**Folding library ladder: product brief**

**What and who for**
- A leaning ladder for high bookshelves that closes into one round pole.
- For owners of private libraries and studies who have no room to leave a ladder standing open.
- It stays in view beside leather-topped desks and brass-fitted bookcases, and must look as if it belongs with them.

**In use**
- Leans on a bookcase at 75° to the floor, in dry, heated rooms.
- Highest step at least 1.2 m above the floor.
- Even steps, none rising more than 330 mm, the first included.
- At least 150 mm clear for a shoe on every step.
- Carries one person of 100 kg (1,000 N) on any step, also close to one side.
- Any step bears a proof load of 1.5 kN at its middle without breaking.
- Stays open under the climber, also with either foot over a dip in the floor.
- Feet hold on a dry polished floor and don't scratch it.

**Put away**
- Stands upright in a room corner, no longer than 2.2 m.
- Fits a 120 mm gap beside a bookcase, fittings included.
- Stays shut when carried, and when fingers pry at it with 100 N.

**Handling**
- No more than 8 kg.
- One adult opens and closes it without tools, with no more than 50 N.

**Standards**
- Sold as library furniture. It claims no trade-ladder rating.

**Making**
- 100 a year, in small batches.
- The maker is a furniture workshop that also does light metalwork and upholstery.
- Tooling stops at drill jigs, simple formers and plain moulds. There is no money for metal press dies.

**Design reasoning**

**A ladder that has to vanish into a pole**

The brief pulls two ways: steps wide enough for a shoe, and a closed pole that fits a 120 mm gap. So the steps must fold into the uprights.

One way is to hinge each rung in its middle, so that the rails close without shifting. But the middle is where a rung bends most: 1.5 kN on 270 mm between pivots gives 1,500 × 270 / 4 = 101 Nm. A locking hinge inside a 28 mm rung would carry that as a couple of about 4 kN. I keep the rungs whole and pivot them at both ends. Two rails and five rungs then form a parallelogram: one rail rises and comes across until the flat faces meet.

If the folded rungs lay between the rails, the pole would be 28 mm thicker, with an open slot along it. Instead each rail is a half round with pockets in its flat face. Two facing pockets make one slanted chamber for a rung.

**Height, width and pitch settle each other**

The first rung sits 284 mm from the end of its rail and rises 301 mm. At 283 mm pitch the other steps would rise 28 mm less, so the pitch is 310 mm: 310 × cos 15° = 299 mm. Five rungs put the top tread at 1,524 × cos 15° + 27 = 1,499 mm. Four would end just short of 1.2 m.

The rails stand 238 mm apart and the pivots lie 16 mm behind their faces, so the span is 270 mm. A wider ladder runs out of wood. Each pocket reaches 239.5 mm from its pivot, and the next seat begins at 299 mm, which leaves 59 mm solid. With 75 mm more span the pocket would need about 305 mm and break into that seat.

Closing lifts one rail by √(270² − 32²) = 268 mm. Closed length is 1,808 + 268 + two 7 mm soles = 2,090 mm.

**Rails and rungs**

The pole is 80 mm over its covering, with wood of 39 mm radius. The pockets are 27.5 mm deep at the pivot, which leaves 11.5 mm behind them. If the whole climber bears on one rail, it bends by 259 N × 1,808 / 4 = 117 Nm. At the middle pivot, with pocket and pin hole taken out, that is about 6 MPa, against some 80 at which mahogany breaks, so strength doesn't choose the wood. Weight does: rails and blocks hold about 8.6 litres. Mahogany brings the ladder to about 7.5 kg; oak would add 1.5 kg and pass the limit.

The rungs do need strength. Straight-grained ash breaks at about 100 MPa, but one stick in twenty near 75. At 24 mm diameter the proof load would give just that: 101,000 / 1,357 = 75 MPa. So the rungs are 28 mm thick in the middle, in pockets 29 mm wide: 101,000 / 2,155 = 47 MPa.

**Pivots that are also the stops**

Each rung end turns on a 6 mm steel pin held in both cheeks of its seat. With 1.5 kN on one pin, a cheek sees 750 / (6 × 15.6) = 8 MPa along the grain. A bare ash end, rounded to swing in its seat, would have only 8 mm of wood beyond the hole and could split, so a turned brass ferrule hoops it.

The ladder must also stop when the rungs are level. If the rail that comes down to open has its foot over a dip and the climber stands midway, 500 N hangs on the linkage: 500 × 270 = 135 Nm. One stop with a 16 mm lever would take 8.4 kN. I let all ten ferrules stop in the round end walls of their seats, at about 0.84 kN each if they share evenly. At level the wall is 0.2 mm clear and the pin only 0.05 mm, so an ordinary step loads the pin first.

**The ends**

The 268 mm shift leaves a half-round gap at each end of the closed pole. A block glued to each rail fills it and gives a full round foot. As the rail closes, its tip comes up over the opposite block on an arc. Square ends 2 mm apart would collide. With both sloped by 10°, the gap stays just over 1 mm.

The two halves are alike, one turned end for end, so one set of jigs serves both and the ladder works either way up.

The feet need friction of 0.268 × 1,524 / 1,808 = 0.23; dry rubber gives about 0.7. Flat pads would stand on their edges at 75°, so the soles are moulded with a bevel that lies on the floor. The tips are 2.8 mm short, so that both feet bear with the rungs level.

**Skin and catch**

Leather 1 mm thick covers the rounds and hides the pivots, with domed brass nails every 12.1 mm along the rails. A brass hook on one rail drops into a screw eye on the other. Magnets in the flat faces are hidden, but they let go once their pull is passed. Two pairs, of about 15 N each, only keep the unhooked pole from falling open. The hook turns on a bush over a wave washer, whose friction keeps it where it is set.

**Making a hundred**

Rails and blocks are sawn from planed board. Pockets, pivot holes and magnet recesses are cut while the rail is still square, from one datum; then the round is routed. This asks for round-ended pockets. Rungs are turned end for end, held by the tailstock, and drilled at both ends in one jig. Ferrules and bush are turned from bar.

The round caps are spun over a former, which needs a generous corner. A half cup can't be spun, so the tip caps are a rolled band with a flat plate silver-soldered on. Plates and hook are laser-cut. Leather is cut flat and wraps one way only. Two plain moulds press the soles. Pins, dowels, magnets, nails, screws, eye and washer are bought.

**Assembly**

Dowel and glue a block to each rail. Glue two magnets into its flat face, the lower with its north pole outward, the upper with its south, counted from the rail's round foot. Glue the ferrules on the rungs, stand the rungs in the right rail and drive its pins from the back. Fit the left rail and drive its pins. Try the fold, then plug the holes. Block plates, leather, tip caps and round caps follow, then pins and nails, soles, eye and hook.

**Check against the brief**

- Top step: met, 1.50 m. Rises: met, all under 330 mm and even to 2 mm, 301 mm for the first and 299 mm between steps.
- Shoe room: met, 238 mm, but only 198 mm above the top rung, where a block stands in.
- Climber and proof load: met on these sums, 47 MPa against the 75 at which one stick in twenty breaks, and close to one side at most 8 MPa in a cheek, where mahogany crushes at about 45; to be tested.
- Staying open over a dip: missed on one side. With the dip under the sloped tip, the stops must bear about 0.84 kN each from a climber who stands midway; close to that rail their load doubles to about 1.7 kN each, with up to 2.7 kN on one pin. What end grain and pins bear, and how evenly the stops share, has to be worked out, then tested. Under the round foot the linkage wants to fold, and only friction resists. There is no lock. A diagonal stay below the first rung, clear of shoes, must latch by itself and tie the open rails against the full 1,000 N. It ends the ladder's use either way up; its size, and room for it in the 120 mm gap, have to be worked out.
- Feet: grip met on paper, to be tested. The brass stays off the floor.
- Closed length: met, 2,090 mm. Gap: met, 86 mm over the nails and about 101 mm over the catch.
- Staying shut, carried or pried at: to be tested. 100 N at the eye puts 1.2 Nm on its screw.
- Mass: about 7.5 kg. That leaves just under 0.5 kg for the stay and the brake, to be weighed.
- Folding force: the lifted half weighs about 3.75 kg, so 37 N plus friction and whatever it carries of the stay and the brake; to be tested. There is no spring. Parting the magnets takes up to 30 N.
- Dry, heated rooms: 1% of shrinkage would take 0.2 mm of the seats' 0.5 mm play, so the rungs stay free. The glue between brass and wood is to be tested.
- Tooling: met, with jigs, formers and two plain moulds. Standards: met, no trade-ladder rating is claimed.

Without magnets the pole would fall open once unhooked, and could crush a toe. The rails part with 37 × 32 / 268 = 4 N upright but, as the folded rungs stand 7° off the pole, with 37 × sin 22° = 14 N when it leans 15°. The magnets hold them with about 30 N, to be tested. Once pulled apart, the pole still falls open unless a hand holds it. That hazard stays open: the fold needs a brake that acts only on the way down.

I accept some weak spots. The soles' bevel leaves a groove beside each block on the closed pole. A rung can be changed only by lifting the leather and drilling in from the front to drive out its pins. The leather's edges are cut, not turned in. At the top, the round cap's brass meets a flat bookcase front before its rubber does. That one I don't accept, as it can mark the bookcase: the round sole must widen past the cap's corner before release.

**It can still fold underfoot**

The stay, the brake and the wider round sole aren't yet in the model that follows. They hold up the ladder's release.

design.py (build123d, millimetres) builds the pieces and their assembly, and ends with product, the parts list, where each made piece names the folder of its shop programs. Its other words: bodies: what moves as one, the first standing still; joins: how the copies of a body hold; joints: a tree, each at 0 in the pose drawn; after: joints that move first; holds_by: the pair that keeps a setting, or hand, or load; stops: copies that meet at the end of a range; loops: pins that close a linkage; order: each copy with the way it comes from, and how far; show: about six seconds of the product at work; stands: false if it is held, hung or bolted down; carries: the load of its use; yearly: how many are made in a year; spec: the ratings, loads, sizes and flows of such a product.

FILE: design.py
"""Folding library pole ladder: two like halves, one turned end for end, and five rungs that fold into them."""
from math import acos, asin, cos, degrees, radians, sin, sqrt, tan

from build123d import *


# A half has its flat face on x = 0, its round toward +x, and its round cap's end on z = 0.
WIDTH = 318
POLE_R = 40
LEATHER = 1
WOOD_R = POLE_R - LEATHER
CLEAR = WIDTH - 2 * POLE_R
SLOPE = 10  # of tips and blocks, which pass each other on an arc

# Rungs and pivots
RUNGS = 5
RUNG_PITCH = 310
FIRST_RUNG = 284
CAP_TO_CAP = 2 * FIRST_RUNG + (RUNGS - 1) * RUNG_PITCH
RUNG_Z = [FIRST_RUNG + i * RUNG_PITCH for i in range(RUNGS)]
RUNG_MID_D = 28
RUNG_END_D = 22
RUNG_HOLE_D = 6.1  # through ferrule and tenon
PIVOT_X = 16  # behind the flat face
PIVOT_D, PIVOT_L = 6, 55  # ISO 2338 pin
PIVOT_HOLE_D = 5.9  # blind, from the back; the pin is driven to its floor
SPAN = CLEAR + 2 * PIVOT_X
FOLD = degrees(acos(2 * PIVOT_X / SPAN))
RISE = SPAN * sin(radians(FOLD))
PLUG_L = sqrt(WOOD_R**2 - PIVOT_X**2) - PIVOT_L / 2 - 0.3  # shuts the pin in, flush under the leather
PLUG_SLOPE = degrees(asin(PIVOT_X / WOOD_R))

# Ferrules: a ball-ended brass thimble hoops each rung end, bears on the pin and meets the stop
FERRULE_L = PIVOT_X + 1  # from its mouth to the pivot
FERRULE_BORE, FERRULE_CHAMFER = 18, 0.5
FERRULE_DRILL_D, FERRULE_DRILL_ANGLE = 12, 140  # its point is the bore's floor
TENON_D = FERRULE_BORE - 0.1  # a glue line
TENON_TAIL = 6.5  # beyond the pivot

# Pockets, measured from the pivot
SEAT_W = 22.5  # its cheeks guide the ferrule
STOP = 11.2  # the seat's round end: a saddle of end grain, in which the ferrule lies just past level
POCKET_W = 29
POCKET_FROM, POCKET_TO = 20, 225  # centres of its round ends; 59 of solid wood backs the next stop
POCKET_DEPTH = 27.5
RAMP_FROM = 36  # the floor rises from here, along the folded rung

# Caps, plates and soles
CAP_T = 1.2
CAP_IN_R = WOOD_R + 0.3  # it slips over rail and block
CAP_R = CAP_IN_R + CAP_T
BAND_IN_R = WOOD_R + 0.2  # a glue line
BAND_R = BAND_IN_R + CAP_T
CAP_H, HALF_CAP_H = 52, 50
CAP_CORNER = 2.5  # inside
END_CHAMFER = 2  # on the wood, clears the cap's corner
PLATE_T = 2
BLOCK_PLATE_R = WOOD_R - 0.3  # it lies inside a rim of leather
PLATE_PINS = [(16, -18), (16, 18)]
LEAN = 15  # of the ladder in use, from upright
TIP_LEAN = degrees(acos(cos(radians(LEAN)) * cos(radians(SLOPE))))  # of a tip's end from the floor
SOLE_RIM = 3.5
SOLE_T = 7  # in the middle; the bevel from there to the rim lies flat on the floor in use
ROUND_SOLE_R = 37
ROUND_SCREWS, TIP_SCREWS = [(16, 0), (-16, 0)], [(16, -12), (16, 12)]
SOLE_SINK = 2.5  # of the screws' heads
ROUND_STANCE = SOLE_RIM * cos(radians(LEAN)) + ROUND_SOLE_R * sin(radians(LEAN))  # from the floor to the brass end's centre, in use
TIP_STANCE = SOLE_RIM * cos(radians(TIP_LEAN)) + POLE_R * sin(radians(TIP_LEAN))
TIP_SHORT = (TIP_STANCE - ROUND_STANCE) / cos(radians(LEAN))  # at the flat face, so that both feet bear with the rungs level
TIP_DROP = POLE_R * sin(radians(SLOPE))
TIP_Z = CAP_TO_CAP - TIP_SHORT - PLATE_T / cos(radians(SLOPE))  # the wood's end at the flat face
TIP_CROWN_R = POLE_R - (SOLE_T - SOLE_RIM) / tan(radians(TIP_LEAN))
LIFT = TIP_CROWN_R * sin(radians(SLOPE)) + SOLE_T * cos(radians(SLOPE)) - TIP_SHORT  # from the floor to the lower round cap
HEIGHT = CAP_TO_CAP + 2 * LIFT
BAND_Z = CAP_TO_CAP - HALF_CAP_H
TIP_GAP = 2  # to the block, when closed
BLOCK_Z = RISE + TIP_SHORT - TIP_GAP - (SOLE_T + PLATE_T) / cos(radians(SLOPE))
RIM_Z = BLOCK_Z + PLATE_T / cos(radians(SLOPE))  # the leather ends level with the block's plate, cut and not rolled over
PIN_D, PIN_L = 1.6, 16
PIN_HOLE_D = 1.7
PIN_HEAD_D = 3.2
PIN_Z = CAP_H / 2
CAP_PIN_ANGLES = [9, 90, 171, 189, 270, 351]  # round the pole from the front seam
BAND_PIN_Z = BAND_Z + 6
BAND_PIN_ANGLES = [9, 90, 171]
DOWEL_D, DOWEL_L = 8, 30  # stock dowel
DOWEL_Z = [70, 210]
DOWEL_HOLE_D, DOWEL_DEPTH = 8.1, 16

# Countersunk wood screws 3.5, for hook and soles
SCREW_D, SCREW_HEAD_D, SCREW_HOLE_D = 3.5, 7, 3.6
HOOK_SCREW_L, SOLE_SCREW_L = 25, 30
PILOT_D = 2.5  # it also takes the eye
CATCH_PILOT_DEPTH, SOLE_PILOT_DEPTH = 19, 25

# Domed nails
NAIL_HEAD_D, NAIL_HEAD_H = 9.5, 3
NAIL_D, NAIL_L = 1.2, 13
NAIL_EDGE = 5  # from a cap
NAIL_STEPS = 140  # from cap to cap
NAIL_PITCH = (BAND_Z - CAP_H - 2 * NAIL_EDGE) / NAIL_STEPS
RING_ANGLES = range(9, 360, 18)
PATCH = range(78, 85)  # the nails that step back round the catch

# Catch
CATCH_Z = (CAP_TO_CAP + RISE) / 2
CATCH_ANGLE = 15
EYE_R, EYE_WIRE = 4, 2.5
COLLAR_D, COLLAR_H = 7, 1.5  # the eye's collar and the bush's foot pass through the leather and bear on the wood
EYE_D, EYE_L = 4, 16  # its screw
COVER_HOLE_D = COLLAR_D + 0.2
WAVE_D, WAVE_BORE, WAVE_T = 10, 5.3, 0.5  # DIN 137 A M5
WAVE_GAP = 0.8  # the wave washer's squeezed height, set by the bush
HOOK_T = 3
HOOK_W = 3.5
HOOK_BOSS_D = 11
HOOK_HOLE_D = 5.3
HOOK_FILLET = 0.8
HOOK_ARCH_R = 6
HOOK_DWELL, HOOK_BILL = 8, 20  # degrees about the screw; between them the bill tapers, and draws the seam shut
HOOK_POINT_W = 2.2
HOOK_SPUR, HOOK_SPUR_W = 8, 3  # drawn out past the eye's ring for a fingertip
HOOK_HANG = 51  # below level
HOOK_UP = NAIL_HEAD_H  # its underside, above the leather: it swings over the nails
HOOK_MID = POLE_R + HOOK_UP + HOOK_T / 2
EYE_OUT = HOOK_MID / cos(radians(2 * CATCH_ANGLE)) - POLE_R
EYE_REACH = HOOK_MID * tan(radians(2 * CATCH_ANGLE))  # from the screw to the eye's middle, on the closed pole
HOOK_REACH = EYE_REACH - sqrt((EYE_R - EYE_WIRE / 2) ** 2 - (HOOK_T / 2) ** 2) + HOOK_W / 2  # the bill bears on the ring's near side
BUSH_D, BUSH_SINK_D = 5.2, 4.8  # the hook's axle, on which its screw is driven tight
BUSH_FLANGE = HOOK_UP - WAVE_GAP
BUSH_TOP = HOOK_UP + HOOK_T - (SCREW_HEAD_D - BUSH_SINK_D) / 2

# Magnets in the flat faces hold the unhooked pole shut
MAGNET_D, MAGNET_L = 10, 3
MAGNET_HOLE_D, MAGNET_DEPTH = 10.1, 3.1  # just below the face, and clear of the nails' points
MAGNET_Y = 22  # beside the pocket, at the back
MAGNET_Z = [CATCH_Z - 20, CATCH_Z + 20]  # on the closed pole each meets the other half's other one: north outward below, south above


def on_round(angle, z, radius=POLE_R):
    """A place on the pole, at an angle from the front seam; its z axis points outward, its y axis up."""
    return Rot(0, 0, angle) * Pos(0, -radius, z) * Rot(90, 0, 0)


def sloped(z, angle):
    """The plane of an end that leaves the flat face at z and rises outward at the angle."""
    return Plane(Pos(0, 0, z) * Rot(0, -angle, 0))


def flat_face(z):
    """The flat face at height z: its x runs along the rail, its normal points out of the wood."""
    return Plane((0, 0, z), x_dir=(0, 0, 1), z_dir=(-1, 0, 0))


TIP = sloped(TIP_Z, SLOPE).location * Pos(PLATE_T * tan(radians(SLOPE)), 0, 0)  # the tip's plate stays behind the flat face
TIP_PILOTS = [TIP * Pos(x, y) for x, y in TIP_SCREWS]
END_PILOT = Pos(*ROUND_SCREWS[0], CAP_T) * Rot(180, 0, 0)
CATCH_PILOT = on_round(CATCH_ANGLE, CATCH_Z, WOOD_R)
MAGNET_SEATS = [flat_face(z).location * Pos(0, MAGNET_Y) for z in MAGNET_Z]
PIVOT_ENDS = [Pos(PIVOT_X, PIVOT_L / 2, z) * Rot(-90, 0, 0) for z in RUNG_Z]  # where pin and plug meet; z points to the back


def half_round(radius, start, end, bore=0):
    with BuildPart() as bar:
        with BuildSketch(Plane.XY.offset(start)):
            Circle(radius)
            if bore:
                Circle(bore, mode=Mode.SUBTRACT)
            split(bisect_by=Plane.YZ)
        extrude(amount=end - start)
    return bar.part


def stave(end, slope):
    """Half-round wood with a chamfer for the cap, a sloped far end, two dowel holes and a pilot for the round sole's screw."""
    with BuildPart() as wood:
        add(half_round(WOOD_R, CAP_T, end + TIP_DROP))
        chamfer(wood.edges().filter_by(GeomType.CIRCLE).sort_by(Axis.Z)[0], END_CHAMFER)
        split(bisect_by=sloped(end, slope), keep=Keep.BOTTOM)
        with Locations(*[flat_face(z) for z in DOWEL_Z]):
            Hole(DOWEL_HOLE_D / 2, DOWEL_DEPTH)
        with Locations(END_PILOT):
            Hole(PILOT_D / 2, SOLE_PILOT_DEPTH)
    return wood.part


def pocket_depth(s):
    return POCKET_DEPTH - max(s - RAMP_FROM, 0) / tan(radians(FOLD))


def pocket():
    """The room for one rung, with its pivot at z = 0."""
    with BuildPart() as room:
        with BuildSketch(flat_face(0)):
            SlotCenterPoint((POCKET_FROM, 0), (SEAT_W / 2 - STOP, 0), SEAT_W)
            with Locations(((POCKET_FROM + POCKET_TO) / 2, 0)):
                SlotCenterToCenter(POCKET_TO - POCKET_FROM, POCKET_W)
        extrude(amount=-POCKET_DEPTH)
        split(bisect_by=Plane(Pos(POCKET_DEPTH, 0, RAMP_FROM) * Rot(0, FOLD, 0)), keep=Keep.BOTTOM)
    return room.part


def make_rail():
    with BuildPart() as rail:
        add(stave(TIP_Z, SLOPE))
        room = pocket()
        with Locations(*[(0, 0, z) for z in RUNG_Z]):
            add(room, mode=Mode.SUBTRACT)
        with Locations(*PIVOT_ENDS):
            CounterSinkHole(PIVOT_HOLE_D / 2, DOWEL_HOLE_D / 2, PIVOT_L, counter_sink_angle=118)  # the plug's hole leads the pin in
        with Locations(CATCH_PILOT):
            Hole(PILOT_D / 2, CATCH_PILOT_DEPTH)
        with Locations(*MAGNET_SEATS):
            Hole(MAGNET_HOLE_D / 2, MAGNET_DEPTH)
        with Locations(*TIP_PILOTS):
            Hole(PILOT_D / 2, SOLE_PILOT_DEPTH)
    return rail.part


def make_block():
    return stave(BLOCK_Z, -SLOPE)


def make_plug():
    with BuildPart() as plug:
        Cylinder(DOWEL_D / 2, 2 * PLUG_L, align=(Align.CENTER, Align.CENTER, Align.MIN))
        split(bisect_by=sloped(PLUG_L, -PLUG_SLOPE), keep=Keep.BOTTOM)
    return plug.part


def make_rung():
    r, shoulder = TENON_D / 2, SPAN / 2 - FERRULE_L
    end, flat = SPAN / 2 + TENON_TAIL, sqrt(r**2 - TENON_TAIL**2)
    with BuildPart() as rung:
        with BuildSketch():
            with BuildLine():
                ThreePointArc((-shoulder, RUNG_END_D / 2), (0, RUNG_MID_D / 2), (shoulder, RUNG_END_D / 2))
                for side in (-1, 1):
                    Polyline((side * shoulder, RUNG_END_D / 2), (side * shoulder, r), (side * SPAN / 2, r))
                    RadiusArc((side * SPAN / 2, r), (side * end, flat), side * r)
                Polyline((-end, flat), (-end, 0), (end, 0), (end, flat))
            make_face()
        revolve(axis=Axis.X)
        with BuildSketch(Plane.XZ):
            with GridLocations(SPAN, 0, 2, 1):
                Circle(RUNG_HOLE_D / 2)
        extrude(amount=RUNG_MID_D, both=True, mode=Mode.SUBTRACT)
    return rung.part


FERRULE_FLOOR = sqrt(FERRULE_BORE**2 - FERRULE_DRILL_D**2) / 2  # beyond the pivot
FERRULE_POINT = FERRULE_FLOOR + FERRULE_DRILL_D / 2 / tan(radians(FERRULE_DRILL_ANGLE / 2))


def make_rung_ferrule():
    """The pivot is at the origin, the ball toward +x."""
    r, bore = RUNG_END_D / 2, FERRULE_BORE / 2
    with BuildPart() as ferrule:
        with BuildSketch():
            with BuildLine():
                Polyline((0, r), (-FERRULE_L, r), (-FERRULE_L, bore + FERRULE_CHAMFER), (FERRULE_CHAMFER - FERRULE_L, bore), (0, bore))
                RadiusArc((0, bore), (FERRULE_FLOOR, FERRULE_DRILL_D / 2), bore)
                Polyline((FERRULE_FLOOR, FERRULE_DRILL_D / 2), (FERRULE_POINT, 0), (r, 0))
                RadiusArc((0, r), (r, 0), r)
            make_face()
        revolve(axis=Axis.X)
        with Locations(Plane.XZ):
            Hole(RUNG_HOLE_D / 2)
    return ferrule.part


def make_rail_cover():
    with BuildPart() as cover:
        add(half_round(POLE_R, CAP_H, BAND_Z, WOOD_R))
        with Locations(on_round(CATCH_ANGLE, CATCH_Z)):
            Hole(COVER_HOLE_D / 2, 2 * LEATHER)
    return cover.part


def make_block_cover():
    with BuildPart() as cover:
        add(half_round(POLE_R, CAP_H, RIM_Z + TIP_DROP, WOOD_R))
        split(bisect_by=sloped(RIM_Z, -SLOPE), keep=Keep.BOTTOM)
    return cover.part


def make_round_cap():
    with BuildPart() as cap:
        Cylinder(CAP_R, CAP_H, align=(Align.CENTER, Align.CENTER, Align.MIN))
        fillet(cap.edges().sort_by(Axis.Z)[0], CAP_CORNER + CAP_T)
        offset(amount=-CAP_T, openings=cap.faces().sort_by(Axis.Z)[-1])
        with Locations(*[on_round(a, PIN_Z, CAP_R) for a in CAP_PIN_ANGLES]):
            Hole(PIN_HOLE_D / 2, 2 * CAP_T)
        with Locations(*ROUND_SCREWS):
            Hole(SCREW_HOLE_D / 2)
    return cap.part


def make_tip_band():
    with BuildPart() as band:
        add(half_round(BAND_R, BAND_Z, CAP_TO_CAP + TIP_DROP, BAND_IN_R))
        split(bisect_by=sloped(TIP_Z, SLOPE), keep=Keep.BOTTOM)
        with Locations(*[on_round(a, BAND_PIN_Z, BAND_R) for a in BAND_PIN_ANGLES]):
            Hole(PIN_HOLE_D / 2, 2 * CAP_T)
    return band.part


def make_tip_plate():
    with BuildPart() as plate:
        add(half_round(CAP_R, 0, PLATE_T))
        with Locations(*TIP_SCREWS):
            Hole(SCREW_HOLE_D / 2)
    return plate.part


def make_block_plate():
    with BuildPart() as plate:
        add(half_round(BLOCK_PLATE_R, 0, PLATE_T))
        with Locations(*[(x, y, PLATE_T) for x, y in PLATE_PINS]):
            CounterSinkHole(PIN_HOLE_D / 2, PIN_HEAD_D / 2, counter_sink_angle=90)
    return plate.part


def sole(radius, bevel, screws):
    """A bevelled pad that is glued on at z = 0, with sunk holes for its screws."""
    crown = radius - (SOLE_T - SOLE_RIM) / tan(radians(bevel))
    with BuildPart() as pad:
        with BuildSketch(Plane.XZ):
            Polygon((0, 0), (radius, 0), (radius, SOLE_RIM), (crown, SOLE_T), (0, SOLE_T), align=None)
        revolve()
        with Locations(*[(x, y, SOLE_T - SOLE_SINK) for x, y in screws]):
            CounterSinkHole(SCREW_HOLE_D / 2, SCREW_HEAD_D / 2, counter_sink_angle=90)
    return pad.part


def make_round_sole():
    return sole(ROUND_SOLE_R, LEAN, ROUND_SCREWS)


def make_tip_sole():
    with BuildPart() as pad:
        add(sole(POLE_R, TIP_LEAN, TIP_SCREWS))
        split(bisect_by=Plane(Rot(0, 90 + SLOPE, 0)))
    return pad.part


def inside_corners(face):
    """Where the round-ended strokes of an outline run into each other."""
    edges = face.outer_wire().order_edges()
    return [b.vertices().sort_by_distance(b @ 0)[0] for a, b in zip(edges, edges[1:] + edges[:1]) if (a % 1).get_angle(b % 0) > 10]


def hook_outline():
    """The screw is at the origin; the shank points to -x, arches over the eye's ring and ends in the bill."""
    arch_x = HOOK_ARCH_R - HOOK_REACH
    with BuildSketch() as outline:
        Circle(HOOK_BOSS_D / 2)
        SlotCenterPoint(((arch_x + HOOK_ARCH_R) / 2, 0), (0, 0), HOOK_W)
        SlotArc(CenterArc((arch_x, 0), HOOK_ARCH_R, 0, 180, mode=Mode.PRIVATE), HOOK_W)
        with BuildLine():
            outer = CenterArc((0, 0), HOOK_REACH + HOOK_W / 2, 180, HOOK_BILL)
            inner = CenterArc((0, 0), HOOK_REACH - HOOK_W / 2, 180, HOOK_DWELL)
            point = JernArc(outer @ 1, outer % 1, HOOK_POINT_W / 2, 180 - HOOK_BILL)
            Line(point @ 1, inner @ 1)
            Line(inner @ 0, outer @ 0)
        make_face()
        with Locations((-HOOK_REACH - HOOK_SPUR / 2, 0)):
            SlotCenterToCenter(HOOK_SPUR, HOOK_SPUR_W)
        fillet(inside_corners(outline.face()), HOOK_FILLET)
    return outline.sketch


def make_hook():
    with BuildPart() as hook:
        extrude(hook_outline(), HOOK_T)
        with Locations((0, 0, HOOK_T)):
            CounterSinkHole(HOOK_HOLE_D / 2, SCREW_HEAD_D / 2, counter_sink_angle=90)
    return hook.part


def make_hook_bush():
    """The leather's face is at z = 0."""
    with BuildPart() as bush:
        with BuildSketch(Plane.XZ):
            Polygon((0, -LEATHER), (COLLAR_D / 2, -LEATHER), (COLLAR_D / 2, 0), (WAVE_D / 2, 0), (WAVE_D / 2, BUSH_FLANGE),
                    (BUSH_D / 2, BUSH_FLANGE), (BUSH_D / 2, BUSH_TOP), (0, BUSH_TOP), align=None)
        revolve()
        with Locations((0, 0, BUSH_TOP)):
            CounterSinkHole(SCREW_HOLE_D / 2, BUSH_SINK_D / 2, counter_sink_angle=90)
    return bush.part


def make_nail(head_d, head_h, d, length):
    """A nail with a domed head, which bears on z = 0."""
    with BuildPart() as nail:
        with BuildSketch(Plane.XZ):
            with BuildLine():
                Polyline((0, head_h), (0, -length), (d / 2, 2 * d - length), (d / 2, 0), (head_d / 2, 0))
                TangentArc((0, head_h), (head_d / 2, 0), tangent=(1, 0))
            make_face()
        revolve()
    return nail.part


def make_flush(head_d, d, length):
    """A pin or wood screw with a countersunk head, whose top is on z = 0."""
    with BuildPart() as flush:
        with BuildSketch(Plane.XZ):
            Polygon((0, 0), (0, -length), (d / 2, 1.2 * d - length), (d / 2, (d - head_d) / 2), (head_d / 2, 0), align=None)
        revolve()
    return flush.part


def make_pin(d, length):
    with BuildPart() as pin:
        Cylinder(d / 2, length, align=(Align.CENTER, Align.CENTER, Align.MIN))
        chamfer(pin.edges().filter_by(GeomType.CIRCLE), d / 10)
    return pin.part


def make_magnet():
    with BuildPart() as magnet:
        Cylinder(MAGNET_D / 2, MAGNET_L, align=(Align.CENTER, Align.CENTER, Align.MIN))
    return magnet.part


def make_wave_washer():
    with BuildPart() as washer:
        Cylinder(WAVE_D / 2, WAVE_T, align=(Align.CENTER, Align.CENTER, Align.MIN))
        Hole(WAVE_BORE / 2)
    return washer.part


def make_eye():
    neck, point = EYE_OUT - EYE_R, -LEATHER - EYE_L
    with BuildPart() as eye:
        with BuildSketch(Plane.XZ):
            Polygon((0, neck), (0, point), (EYE_D / 2, point + EYE_D), (EYE_D / 2, -LEATHER), (COLLAR_D / 2, -LEATHER),
                    (COLLAR_D / 2, COLLAR_H), (EYE_D / 2, COLLAR_H + 1), (EYE_D / 2, neck), align=None)
        revolve()
        with Locations(Plane.XZ.shift_origin((0, 0, EYE_OUT))):
            Torus(EYE_R, EYE_WIRE / 2)
    return eye.part


def nail_pattern():
    """Angle and height of the nails of one half: a ring at each cap, a row at each edge, the patch at the catch."""
    front, second, third, *_, back = rail_ring = [a for a in RING_ANGLES if a < 180]
    steps = [(a, 0) for a in RING_ANGLES] + [(a, NAIL_STEPS) for a in rail_ring]
    steps += [(front, i) for i in range(1, NAIL_STEPS) if i not in PATCH[1:-1]]
    steps += [(second, PATCH[0]), (second, PATCH[-1])] + [(third, i) for i in PATCH]
    steps += [(back, i) for i in range(1, NAIL_STEPS)]
    return [(a, CAP_H + NAIL_EDGE + i * NAIL_PITCH) for a, i in steps]


RIGHT = Pos(CLEAR / 2, 0, LIFT)
LEFT = Pos(-CLEAR / 2, 0, HEIGHT - LIFT) * Rot(0, 180, 0)
HALVES = [RIGHT, LEFT]
BLOCKS = [half * Rot(0, 0, 180) for half in HALVES]
ROUND_SOLES = [half * Rot(180, 0, 0) for half in HALVES]
TIP_SOLES = [half * TIP * Pos(0, 0, PLATE_T) for half in HALVES]
BLOCK_PLATES = [block * sloped(BLOCK_Z, -SLOPE).location for block in BLOCKS]
PIVOTS = [(side * SPAN / 2, 0, LIFT + z) for side in (1, -1) for z in RUNG_Z]
FERRULES = [Pos(at) * Rot(0, 0 if at[0] > 0 else 180, 0) for at in PIVOTS]
NAILS = [half * on_round(a, z) for half in HALVES for a, z in nail_pattern()]
CAP_PINS = [half * on_round(a, z, r) for half in HALVES
            for angles, z, r in ((CAP_PIN_ANGLES, PIN_Z, CAP_R), (BAND_PIN_ANGLES, BAND_PIN_Z, BAND_R)) for a in angles]

PLATE_PIN_PLACES = [plate * Pos(x, y, PLATE_T) for plate in BLOCK_PLATES for x, y in PLATE_PINS]
SOLE_SCREWS = [pad * Pos(x, y, SOLE_T - SOLE_SINK) for pair in zip(ROUND_SOLES, TIP_SOLES)
               for pad, screws in zip(pair, (ROUND_SCREWS, TIP_SCREWS)) for x, y in screws]
HOOK_AT, EYE_AT = [half * on_round(CATCH_ANGLE, CATCH_Z) for half in HALVES]

if __name__ == "__main__":
    rail, block, rung, ferrule, plug = make_rail(), make_block(), make_rung(), make_rung_ferrule(), make_plug()
    rail_cover, block_cover, cap, band = make_rail_cover(), make_block_cover(), make_round_cap(), make_tip_band()
    tip_plate, block_plate, round_sole, tip_sole = make_tip_plate(), make_block_plate(), make_round_sole(), make_tip_sole()
    hook_screw, sole_screw = make_flush(SCREW_HEAD_D, SCREW_D, HOOK_SCREW_L), make_flush(SCREW_HEAD_D, SCREW_D, SOLE_SCREW_L)
    pivot, dowel, magnet = make_pin(PIVOT_D, PIVOT_L), make_pin(DOWEL_D, DOWEL_L), make_magnet()
    nail = make_nail(NAIL_HEAD_D, NAIL_HEAD_H, NAIL_D, NAIL_L)
    cap_pin, plate_pin = make_nail(PIN_HEAD_D, PIN_D / 2, PIN_D, PIN_L), make_flush(PIN_HEAD_D, PIN_D, PIN_L)
    assembly = Compound(children=[
        *[half * rail for half in HALVES],  # Rail
        *[place * block for place in BLOCKS],  # Block
        *[half * flat_face(z).offset(-DOWEL_L / 2).location * dowel for half in HALVES for z in DOWEL_Z],  # Dowel
        *[half * seat * Pos(0, 0, -MAGNET_DEPTH) * magnet for half in HALVES for seat in MAGNET_SEATS],  # Magnet
        *[Pos(0, 0, LIFT + z) * rung for z in RUNG_Z],  # Rung
        *[place * ferrule for place in FERRULES],  # Rung ferrule
        *[Pos(at) * Pos(0, PIVOT_L / 2, 0) * Rot(90, 0, 0) * pivot for at in PIVOTS],  # Pivot pin
        *[half * end * plug for half in HALVES for end in PIVOT_ENDS],  # Plug
        *[half * rail_cover for half in HALVES],  # Rail cover
        *[place * block_cover for place in BLOCKS],  # Block cover
        *[half * cap for half in HALVES],  # Round cap
        *[half * band for half in HALVES],  # Tip band
        *[half * TIP * tip_plate for half in HALVES],  # Tip plate
        *[place * block_plate for place in BLOCK_PLATES],  # Block plate
        *[place * round_sole for place in ROUND_SOLES],  # Round sole
        *[place * tip_sole for place in TIP_SOLES],  # Tip sole
        *[place * sole_screw for place in SOLE_SCREWS],  # Sole screw
        *[place * cap_pin for place in CAP_PINS],  # Cap pin
        *[place * plate_pin for place in PLATE_PIN_PLACES],  # Plate pin
        *[place * nail for place in NAILS],  # Domed nail
        EYE_AT * make_eye(),  # Screw eye-1
        HOOK_AT * make_hook_bush(),  # Hook bush-1
        HOOK_AT * Pos(0, 0, BUSH_FLANGE) * make_wave_washer(),  # Wave washer-1
        HOOK_AT * Pos(0, 0, HOOK_UP) * Rot(0, 0, HOOK_HANG) * make_hook(),  # Hook-1
        HOOK_AT * Pos(0, 0, HOOK_UP + HOOK_T) * hook_screw,  # Hook screw-1
    ])


def outward(place):
    return tuple(round(v, 4) + 0 for v in place.z_axis.direction)


def driven(name, places, travel=20):
    """Steps that drive nails or screws: those that point the same way go in together."""
    ways = {}
    for i, place in enumerate(places, 1):
        ways.setdefault(outward(place), []).append(f"{name}-{i}")
    return [{"put": nails, "from": way, "travel": travel} for way, nails in ways.items()]


def names(name, first, last):
    return [f"{name}-{i}" for i in range(first, last + 1)]


def half_copies(n):
    counts = {"Rail": 1, "Block": 1, "Rail cover": 1, "Block cover": 1, "Round cap": 1, "Tip band": 1, "Tip plate": 1,
              "Block plate": 1, "Round sole": 1, "Tip sole": 1, "Dowel": len(DOWEL_Z), "Magnet": len(MAGNET_Z), "Pivot pin": RUNGS, "Plug": RUNGS,
              "Sole screw": len(SOLE_SCREWS) // 2, "Cap pin": len(CAP_PINS) // 2, "Plate pin": len(PLATE_PINS), "Domed nail": len(NAILS) // 2}
    return [copy for name, count in counts.items() for copy in names(name, (n - 1) * count + 1, n * count)]


def half_joins(n):
    glued = [("Block", "Rail"), ("Rail cover", "Rail"), ("Block cover", "Block"), ("Block plate", "Block"),
             ("Tip band", "Rail"), ("Round cap", "Rail"), ("Round cap", "Block"), ("Round sole", "Round cap"), ("Tip sole", "Tip plate")]
    return ([[f"{a}-{n}", f"{b}-{n}", "glue"] for a, b in glued]
            + [[f"Tip plate-{n}", f"Tip band-{n}", "solder"]]  # silver solder, by torch
            + [[dowel, f"{wood}-{n}", "glue"] for dowel in names("Dowel", 2 * n - 1, 2 * n) for wood in ("Rail", "Block")]
            + [[magnet, f"Rail-{n}", "glue"] for magnet in names("Magnet", 2 * n - 1, 2 * n)]
            + [[pin, f"Rail-{n}", "press"] for pin in names("Pivot pin", (n - 1) * RUNGS + 1, n * RUNGS)]
            + [[plug, f"Rail-{n}", "glue"] for plug in names("Plug", (n - 1) * RUNGS + 1, n * RUNGS)])


def ferrules(i):
    return [f"Rung ferrule-{i}", f"Rung ferrule-{RUNGS + i}"]


def rung_steps(i):
    right, left = ferrules(i)
    steps = [{"put": [f"Rung-{i}"]}, {"put": [right], "from": [1, 0, 0], "travel": 30}, {"put": [left], "from": [-1, 0, 0], "travel": 30}]
    return [{"group": f"ferruled rung {i}", "steps": steps}, {"put": [f"@ferruled rung {i}"], "from": [-1, 0, 0], "travel": 40}]


def stave_steps(n, side):
    return [{"put": [f"Rail-{n}"]},
            {"put": names("Dowel", 2 * n - 1, 2 * n), "from": [-side, 0, 0], "travel": 30},
            {"put": [f"Block-{n}"], "from": [-side, 0, 0], "travel": 30},
            {"put": names("Magnet", 2 * n - 1, 2 * n), "from": [-side, 0, 0], "travel": 30}]


def covering_steps(n, side):
    return [{"put": [f"Block plate-{n}"], "from": [-side, 0, 0], "travel": 50},
            {"put": [f"Block cover-{n}"], "from": [-side, 0, 0], "travel": 50},
            {"put": [f"Rail cover-{n}"], "from": [side, 0, 0], "travel": 50},
            {"group": f"half cap {n}", "steps": [{"put": [f"Tip band-{n}"]}, {"put": [f"Tip plate-{n}"], "from": [0, 0, side], "travel": 20}]},
            {"put": [f"@half cap {n}"], "from": [0, 0, side], "travel": 70},
            {"put": [f"Round cap-{n}"], "from": [0, 0, -side], "travel": 70}]


def sole_steps(n, side):
    return [{"put": [f"Round sole-{n}"], "from": [0, 0, -side], "travel": 20}, {"put": [f"Tip sole-{n}"], "from": [0, 0, side], "travel": 20}]


HOOK_OPEN = -26.5  # its back meets the eye
HOOK_SHUT = 360 - HOOK_HANG - degrees(asin((HOOK_SPUR_W + EYE_WIRE) / 2 / (EYE_REACH + EYE_R)))  # its spur lies on the eye
AGED_BRASS, DULL_BRASS, HIDE = "#9c7e48 brass", "#6a6352 brass", "#182226 leather"  # the brass is patinated in a bath

product = {
    "name": "Library pole ladder",
    "yearly": 100,
    "pieces": {
        "Rail": {"folder": "rail", "material": "mahogany", "finish": "mahogany"},
        "Block": {"folder": "block", "material": "mahogany", "finish": "mahogany"},
        "Rung": {"folder": "rung", "material": "ash", "finish": "mahogany"},  # ash, stained red-brown under its varnish
        "Rung ferrule": {"folder": "rung_ferrule", "material": "brass C360", "finish": DULL_BRASS},
        "Plug": {"folder": "plug", "material": "beech", "finish": "beech"},
        "Rail cover": {"folder": "rail_cover", "material": "leather", "finish": HIDE},
        "Block cover": {"folder": "block_cover", "material": "leather", "finish": HIDE},
        "Round cap": {"folder": "round_cap", "material": "brass C260", "finish": AGED_BRASS},
        "Tip band": {"folder": "tip_band", "material": "brass C260", "finish": AGED_BRASS},
        "Tip plate": {"folder": "tip_plate", "material": "brass C260", "finish": AGED_BRASS},
        "Block plate": {"folder": "block_plate", "material": "brass C260", "finish": DULL_BRASS},
        "Round sole": {"folder": "round_sole", "material": "rubber NR", "finish": "black rubber"},
        "Tip sole": {"folder": "tip_sole", "material": "rubber NR", "finish": "black rubber"},
        "Hook": {"folder": "hook", "material": "brass C260", "finish": "brass"},
        "Hook bush": {"folder": "hook_bush", "material": "brass C360", "finish": "brass"},
        "Pivot pin": {"bought": f"ISO2338 {PIVOT_D}x{PIVOT_L}"},
        "Dowel": {"bought": "beech dowel 8 x 30", "material": "beech", "finish": "beech"},
        "Magnet": {"bought": "neodymium disc magnet 10 x 3, nickel-plated, 15 N", "material": "steel", "finish": "steel"},  # about as heavy as steel
        "Domed nail": {"bought": "domed upholstery nail 9.5 x 13", "material": "brass", "finish": "#3e3c36 brass",
                       "grams": 0.43},
        "Cap pin": {"bought": "round-head brass nail 1.6 x 16", "material": "brass", "finish": AGED_BRASS},
        "Plate pin": {"bought": "countersunk brass nail 1.6 x 16", "material": "brass", "finish": DULL_BRASS},
        "Sole screw": {"bought": f"WOOD {SCREW_D}x{SOLE_SCREW_L}"},
        "Hook screw": {"bought": f"WOOD {SCREW_D}x{HOOK_SCREW_L}", "finish": "brass"},  # hardened steel, brass-plated
        "Wave washer": {"bought": "DIN137 M5"},
        "Screw eye": {"bought": "brass-plated hardened steel screw eye 4 x 16 with collar, eye 5.5", "material": "steel", "finish": "brass",
                      "threads": [{"male": True, "d": EYE_D, "pitch": -1.8, "from": [0, 0, -LEATHER], "to": [0, 0, -LEATHER - EYE_L]}]},
    },
    "bodies": {"right rail": half_copies(1) + ["Hook bush-1", "Wave washer-1", "Hook screw-1"], "left rail": half_copies(2) + ["Screw eye-1"],
               **{f"rung {i}": [f"Rung-{i}", *ferrules(i)] for i in range(1, RUNGS + 1)}, "hook": ["Hook-1"]},
    "joins": half_joins(1) + half_joins(2) + [[end, f"Rung-{i}", "glue"] for i in range(1, RUNGS + 1) for end in ferrules(i)],
    "joints": [
        {"name": "fold", "type": "hinge", "on": "right rail", "moves": "rung 1", "at": PIVOTS[0], "axis": [0, 1, 0], "range": [0, FOLD],
         "holds_by": "hand"},  # magnets and hook hold it shut; on the way a hand does
        {"name": "left pivot", "type": "hinge", "on": "rung 1", "moves": "left rail", "at": PIVOTS[RUNGS], "axis": [0, 1, 0], "range": [-FOLD, 0]},
        *[{"name": f"pivot {i + 1}", "type": "hinge", "on": "right rail", "moves": f"rung {i + 1}", "at": PIVOTS[i], "axis": [0, 1, 0],
           "range": [0, FOLD]} for i in range(1, RUNGS)],
        # This range is the closed pole's; on the open ladder the hook turns all round
        {"name": "hook", "type": "hinge", "on": "right rail", "moves": "hook", "at": tuple(HOOK_AT.position), "axis": outward(HOOK_AT),
         "range": [HOOK_OPEN, HOOK_SHUT], "after": {"fold": FOLD}, "holds_by": ["Wave washer-1", "Hook-1"]},
    ],
    "loops": [{"between": [f"rung {i + 1}", "left rail"], "at": PIVOTS[RUNGS + i], "axis": [0, 1, 0]} for i in range(1, RUNGS)],
    "stops": [{"joint": "fold", "at": 0, "between": ["Rung ferrule-1", "Rail-1"]},  # all ten ferrules stop, just past level
              {"joint": "fold", "at": FOLD, "between": ["Rail-2", "Rail-1"]},
              {"joint": "hook", "at": HOOK_OPEN, "between": ["Hook-1", "Screw eye-1"]},
              {"joint": "hook", "at": HOOK_SHUT, "between": ["Hook-1", "Screw eye-1"]}],
    "order": [
        *stave_steps(1, 1),
        *[step for i in range(1, RUNGS + 1) for step in rung_steps(i)],
        {"put": names("Pivot pin", 1, RUNGS), "from": [0, 1, 0], "travel": 80},
        {"group": "left half", "steps": stave_steps(2, -1)},
        {"put": ["@left half"], "from": [-1, 0, 0], "travel": 70},
        {"put": names("Pivot pin", RUNGS + 1, 2 * RUNGS), "from": [0, 1, 0], "travel": 80},
        {"put": names("Plug", 1, 2 * RUNGS), "from": [0, 1, 0], "travel": 20},
        *covering_steps(1, 1), *covering_steps(2, -1),
        *driven("Plate pin", PLATE_PIN_PLACES), *driven("Cap pin", CAP_PINS), *driven("Domed nail", NAILS),
        *sole_steps(1, 1), *sole_steps(2, -1), *driven("Sole screw", SOLE_SCREWS, 35),
        {"put": ["Screw eye-1"], "from": outward(EYE_AT), "travel": 20},
        *[{"put": [copy], "from": outward(HOOK_AT), "travel": 30} for copy in ("Hook bush-1", "Wave washer-1", "Hook-1", "Hook screw-1")],
    ],
    "show": [{"move": {"fold": FOLD}, "seconds": 2}, {"move": {"hook": HOOK_SHUT}, "seconds": 1},
             {"move": {"hook": 0}, "seconds": 1}, {"move": {"fold": 0}, "seconds": 2}],
    "carries": [{"on": ["Rung-3"], "newtons": 1000}],  # one climber, on any rung
    "stands": False,
    "spec": {"size": [WIDTH, None, HEIGHT], "grams": 7500,
             "loads": [{"on": "Screw eye-1", "newtons": 100, "way": [1, 0, 0]}]},  # fingers prying at the hooked pole
}
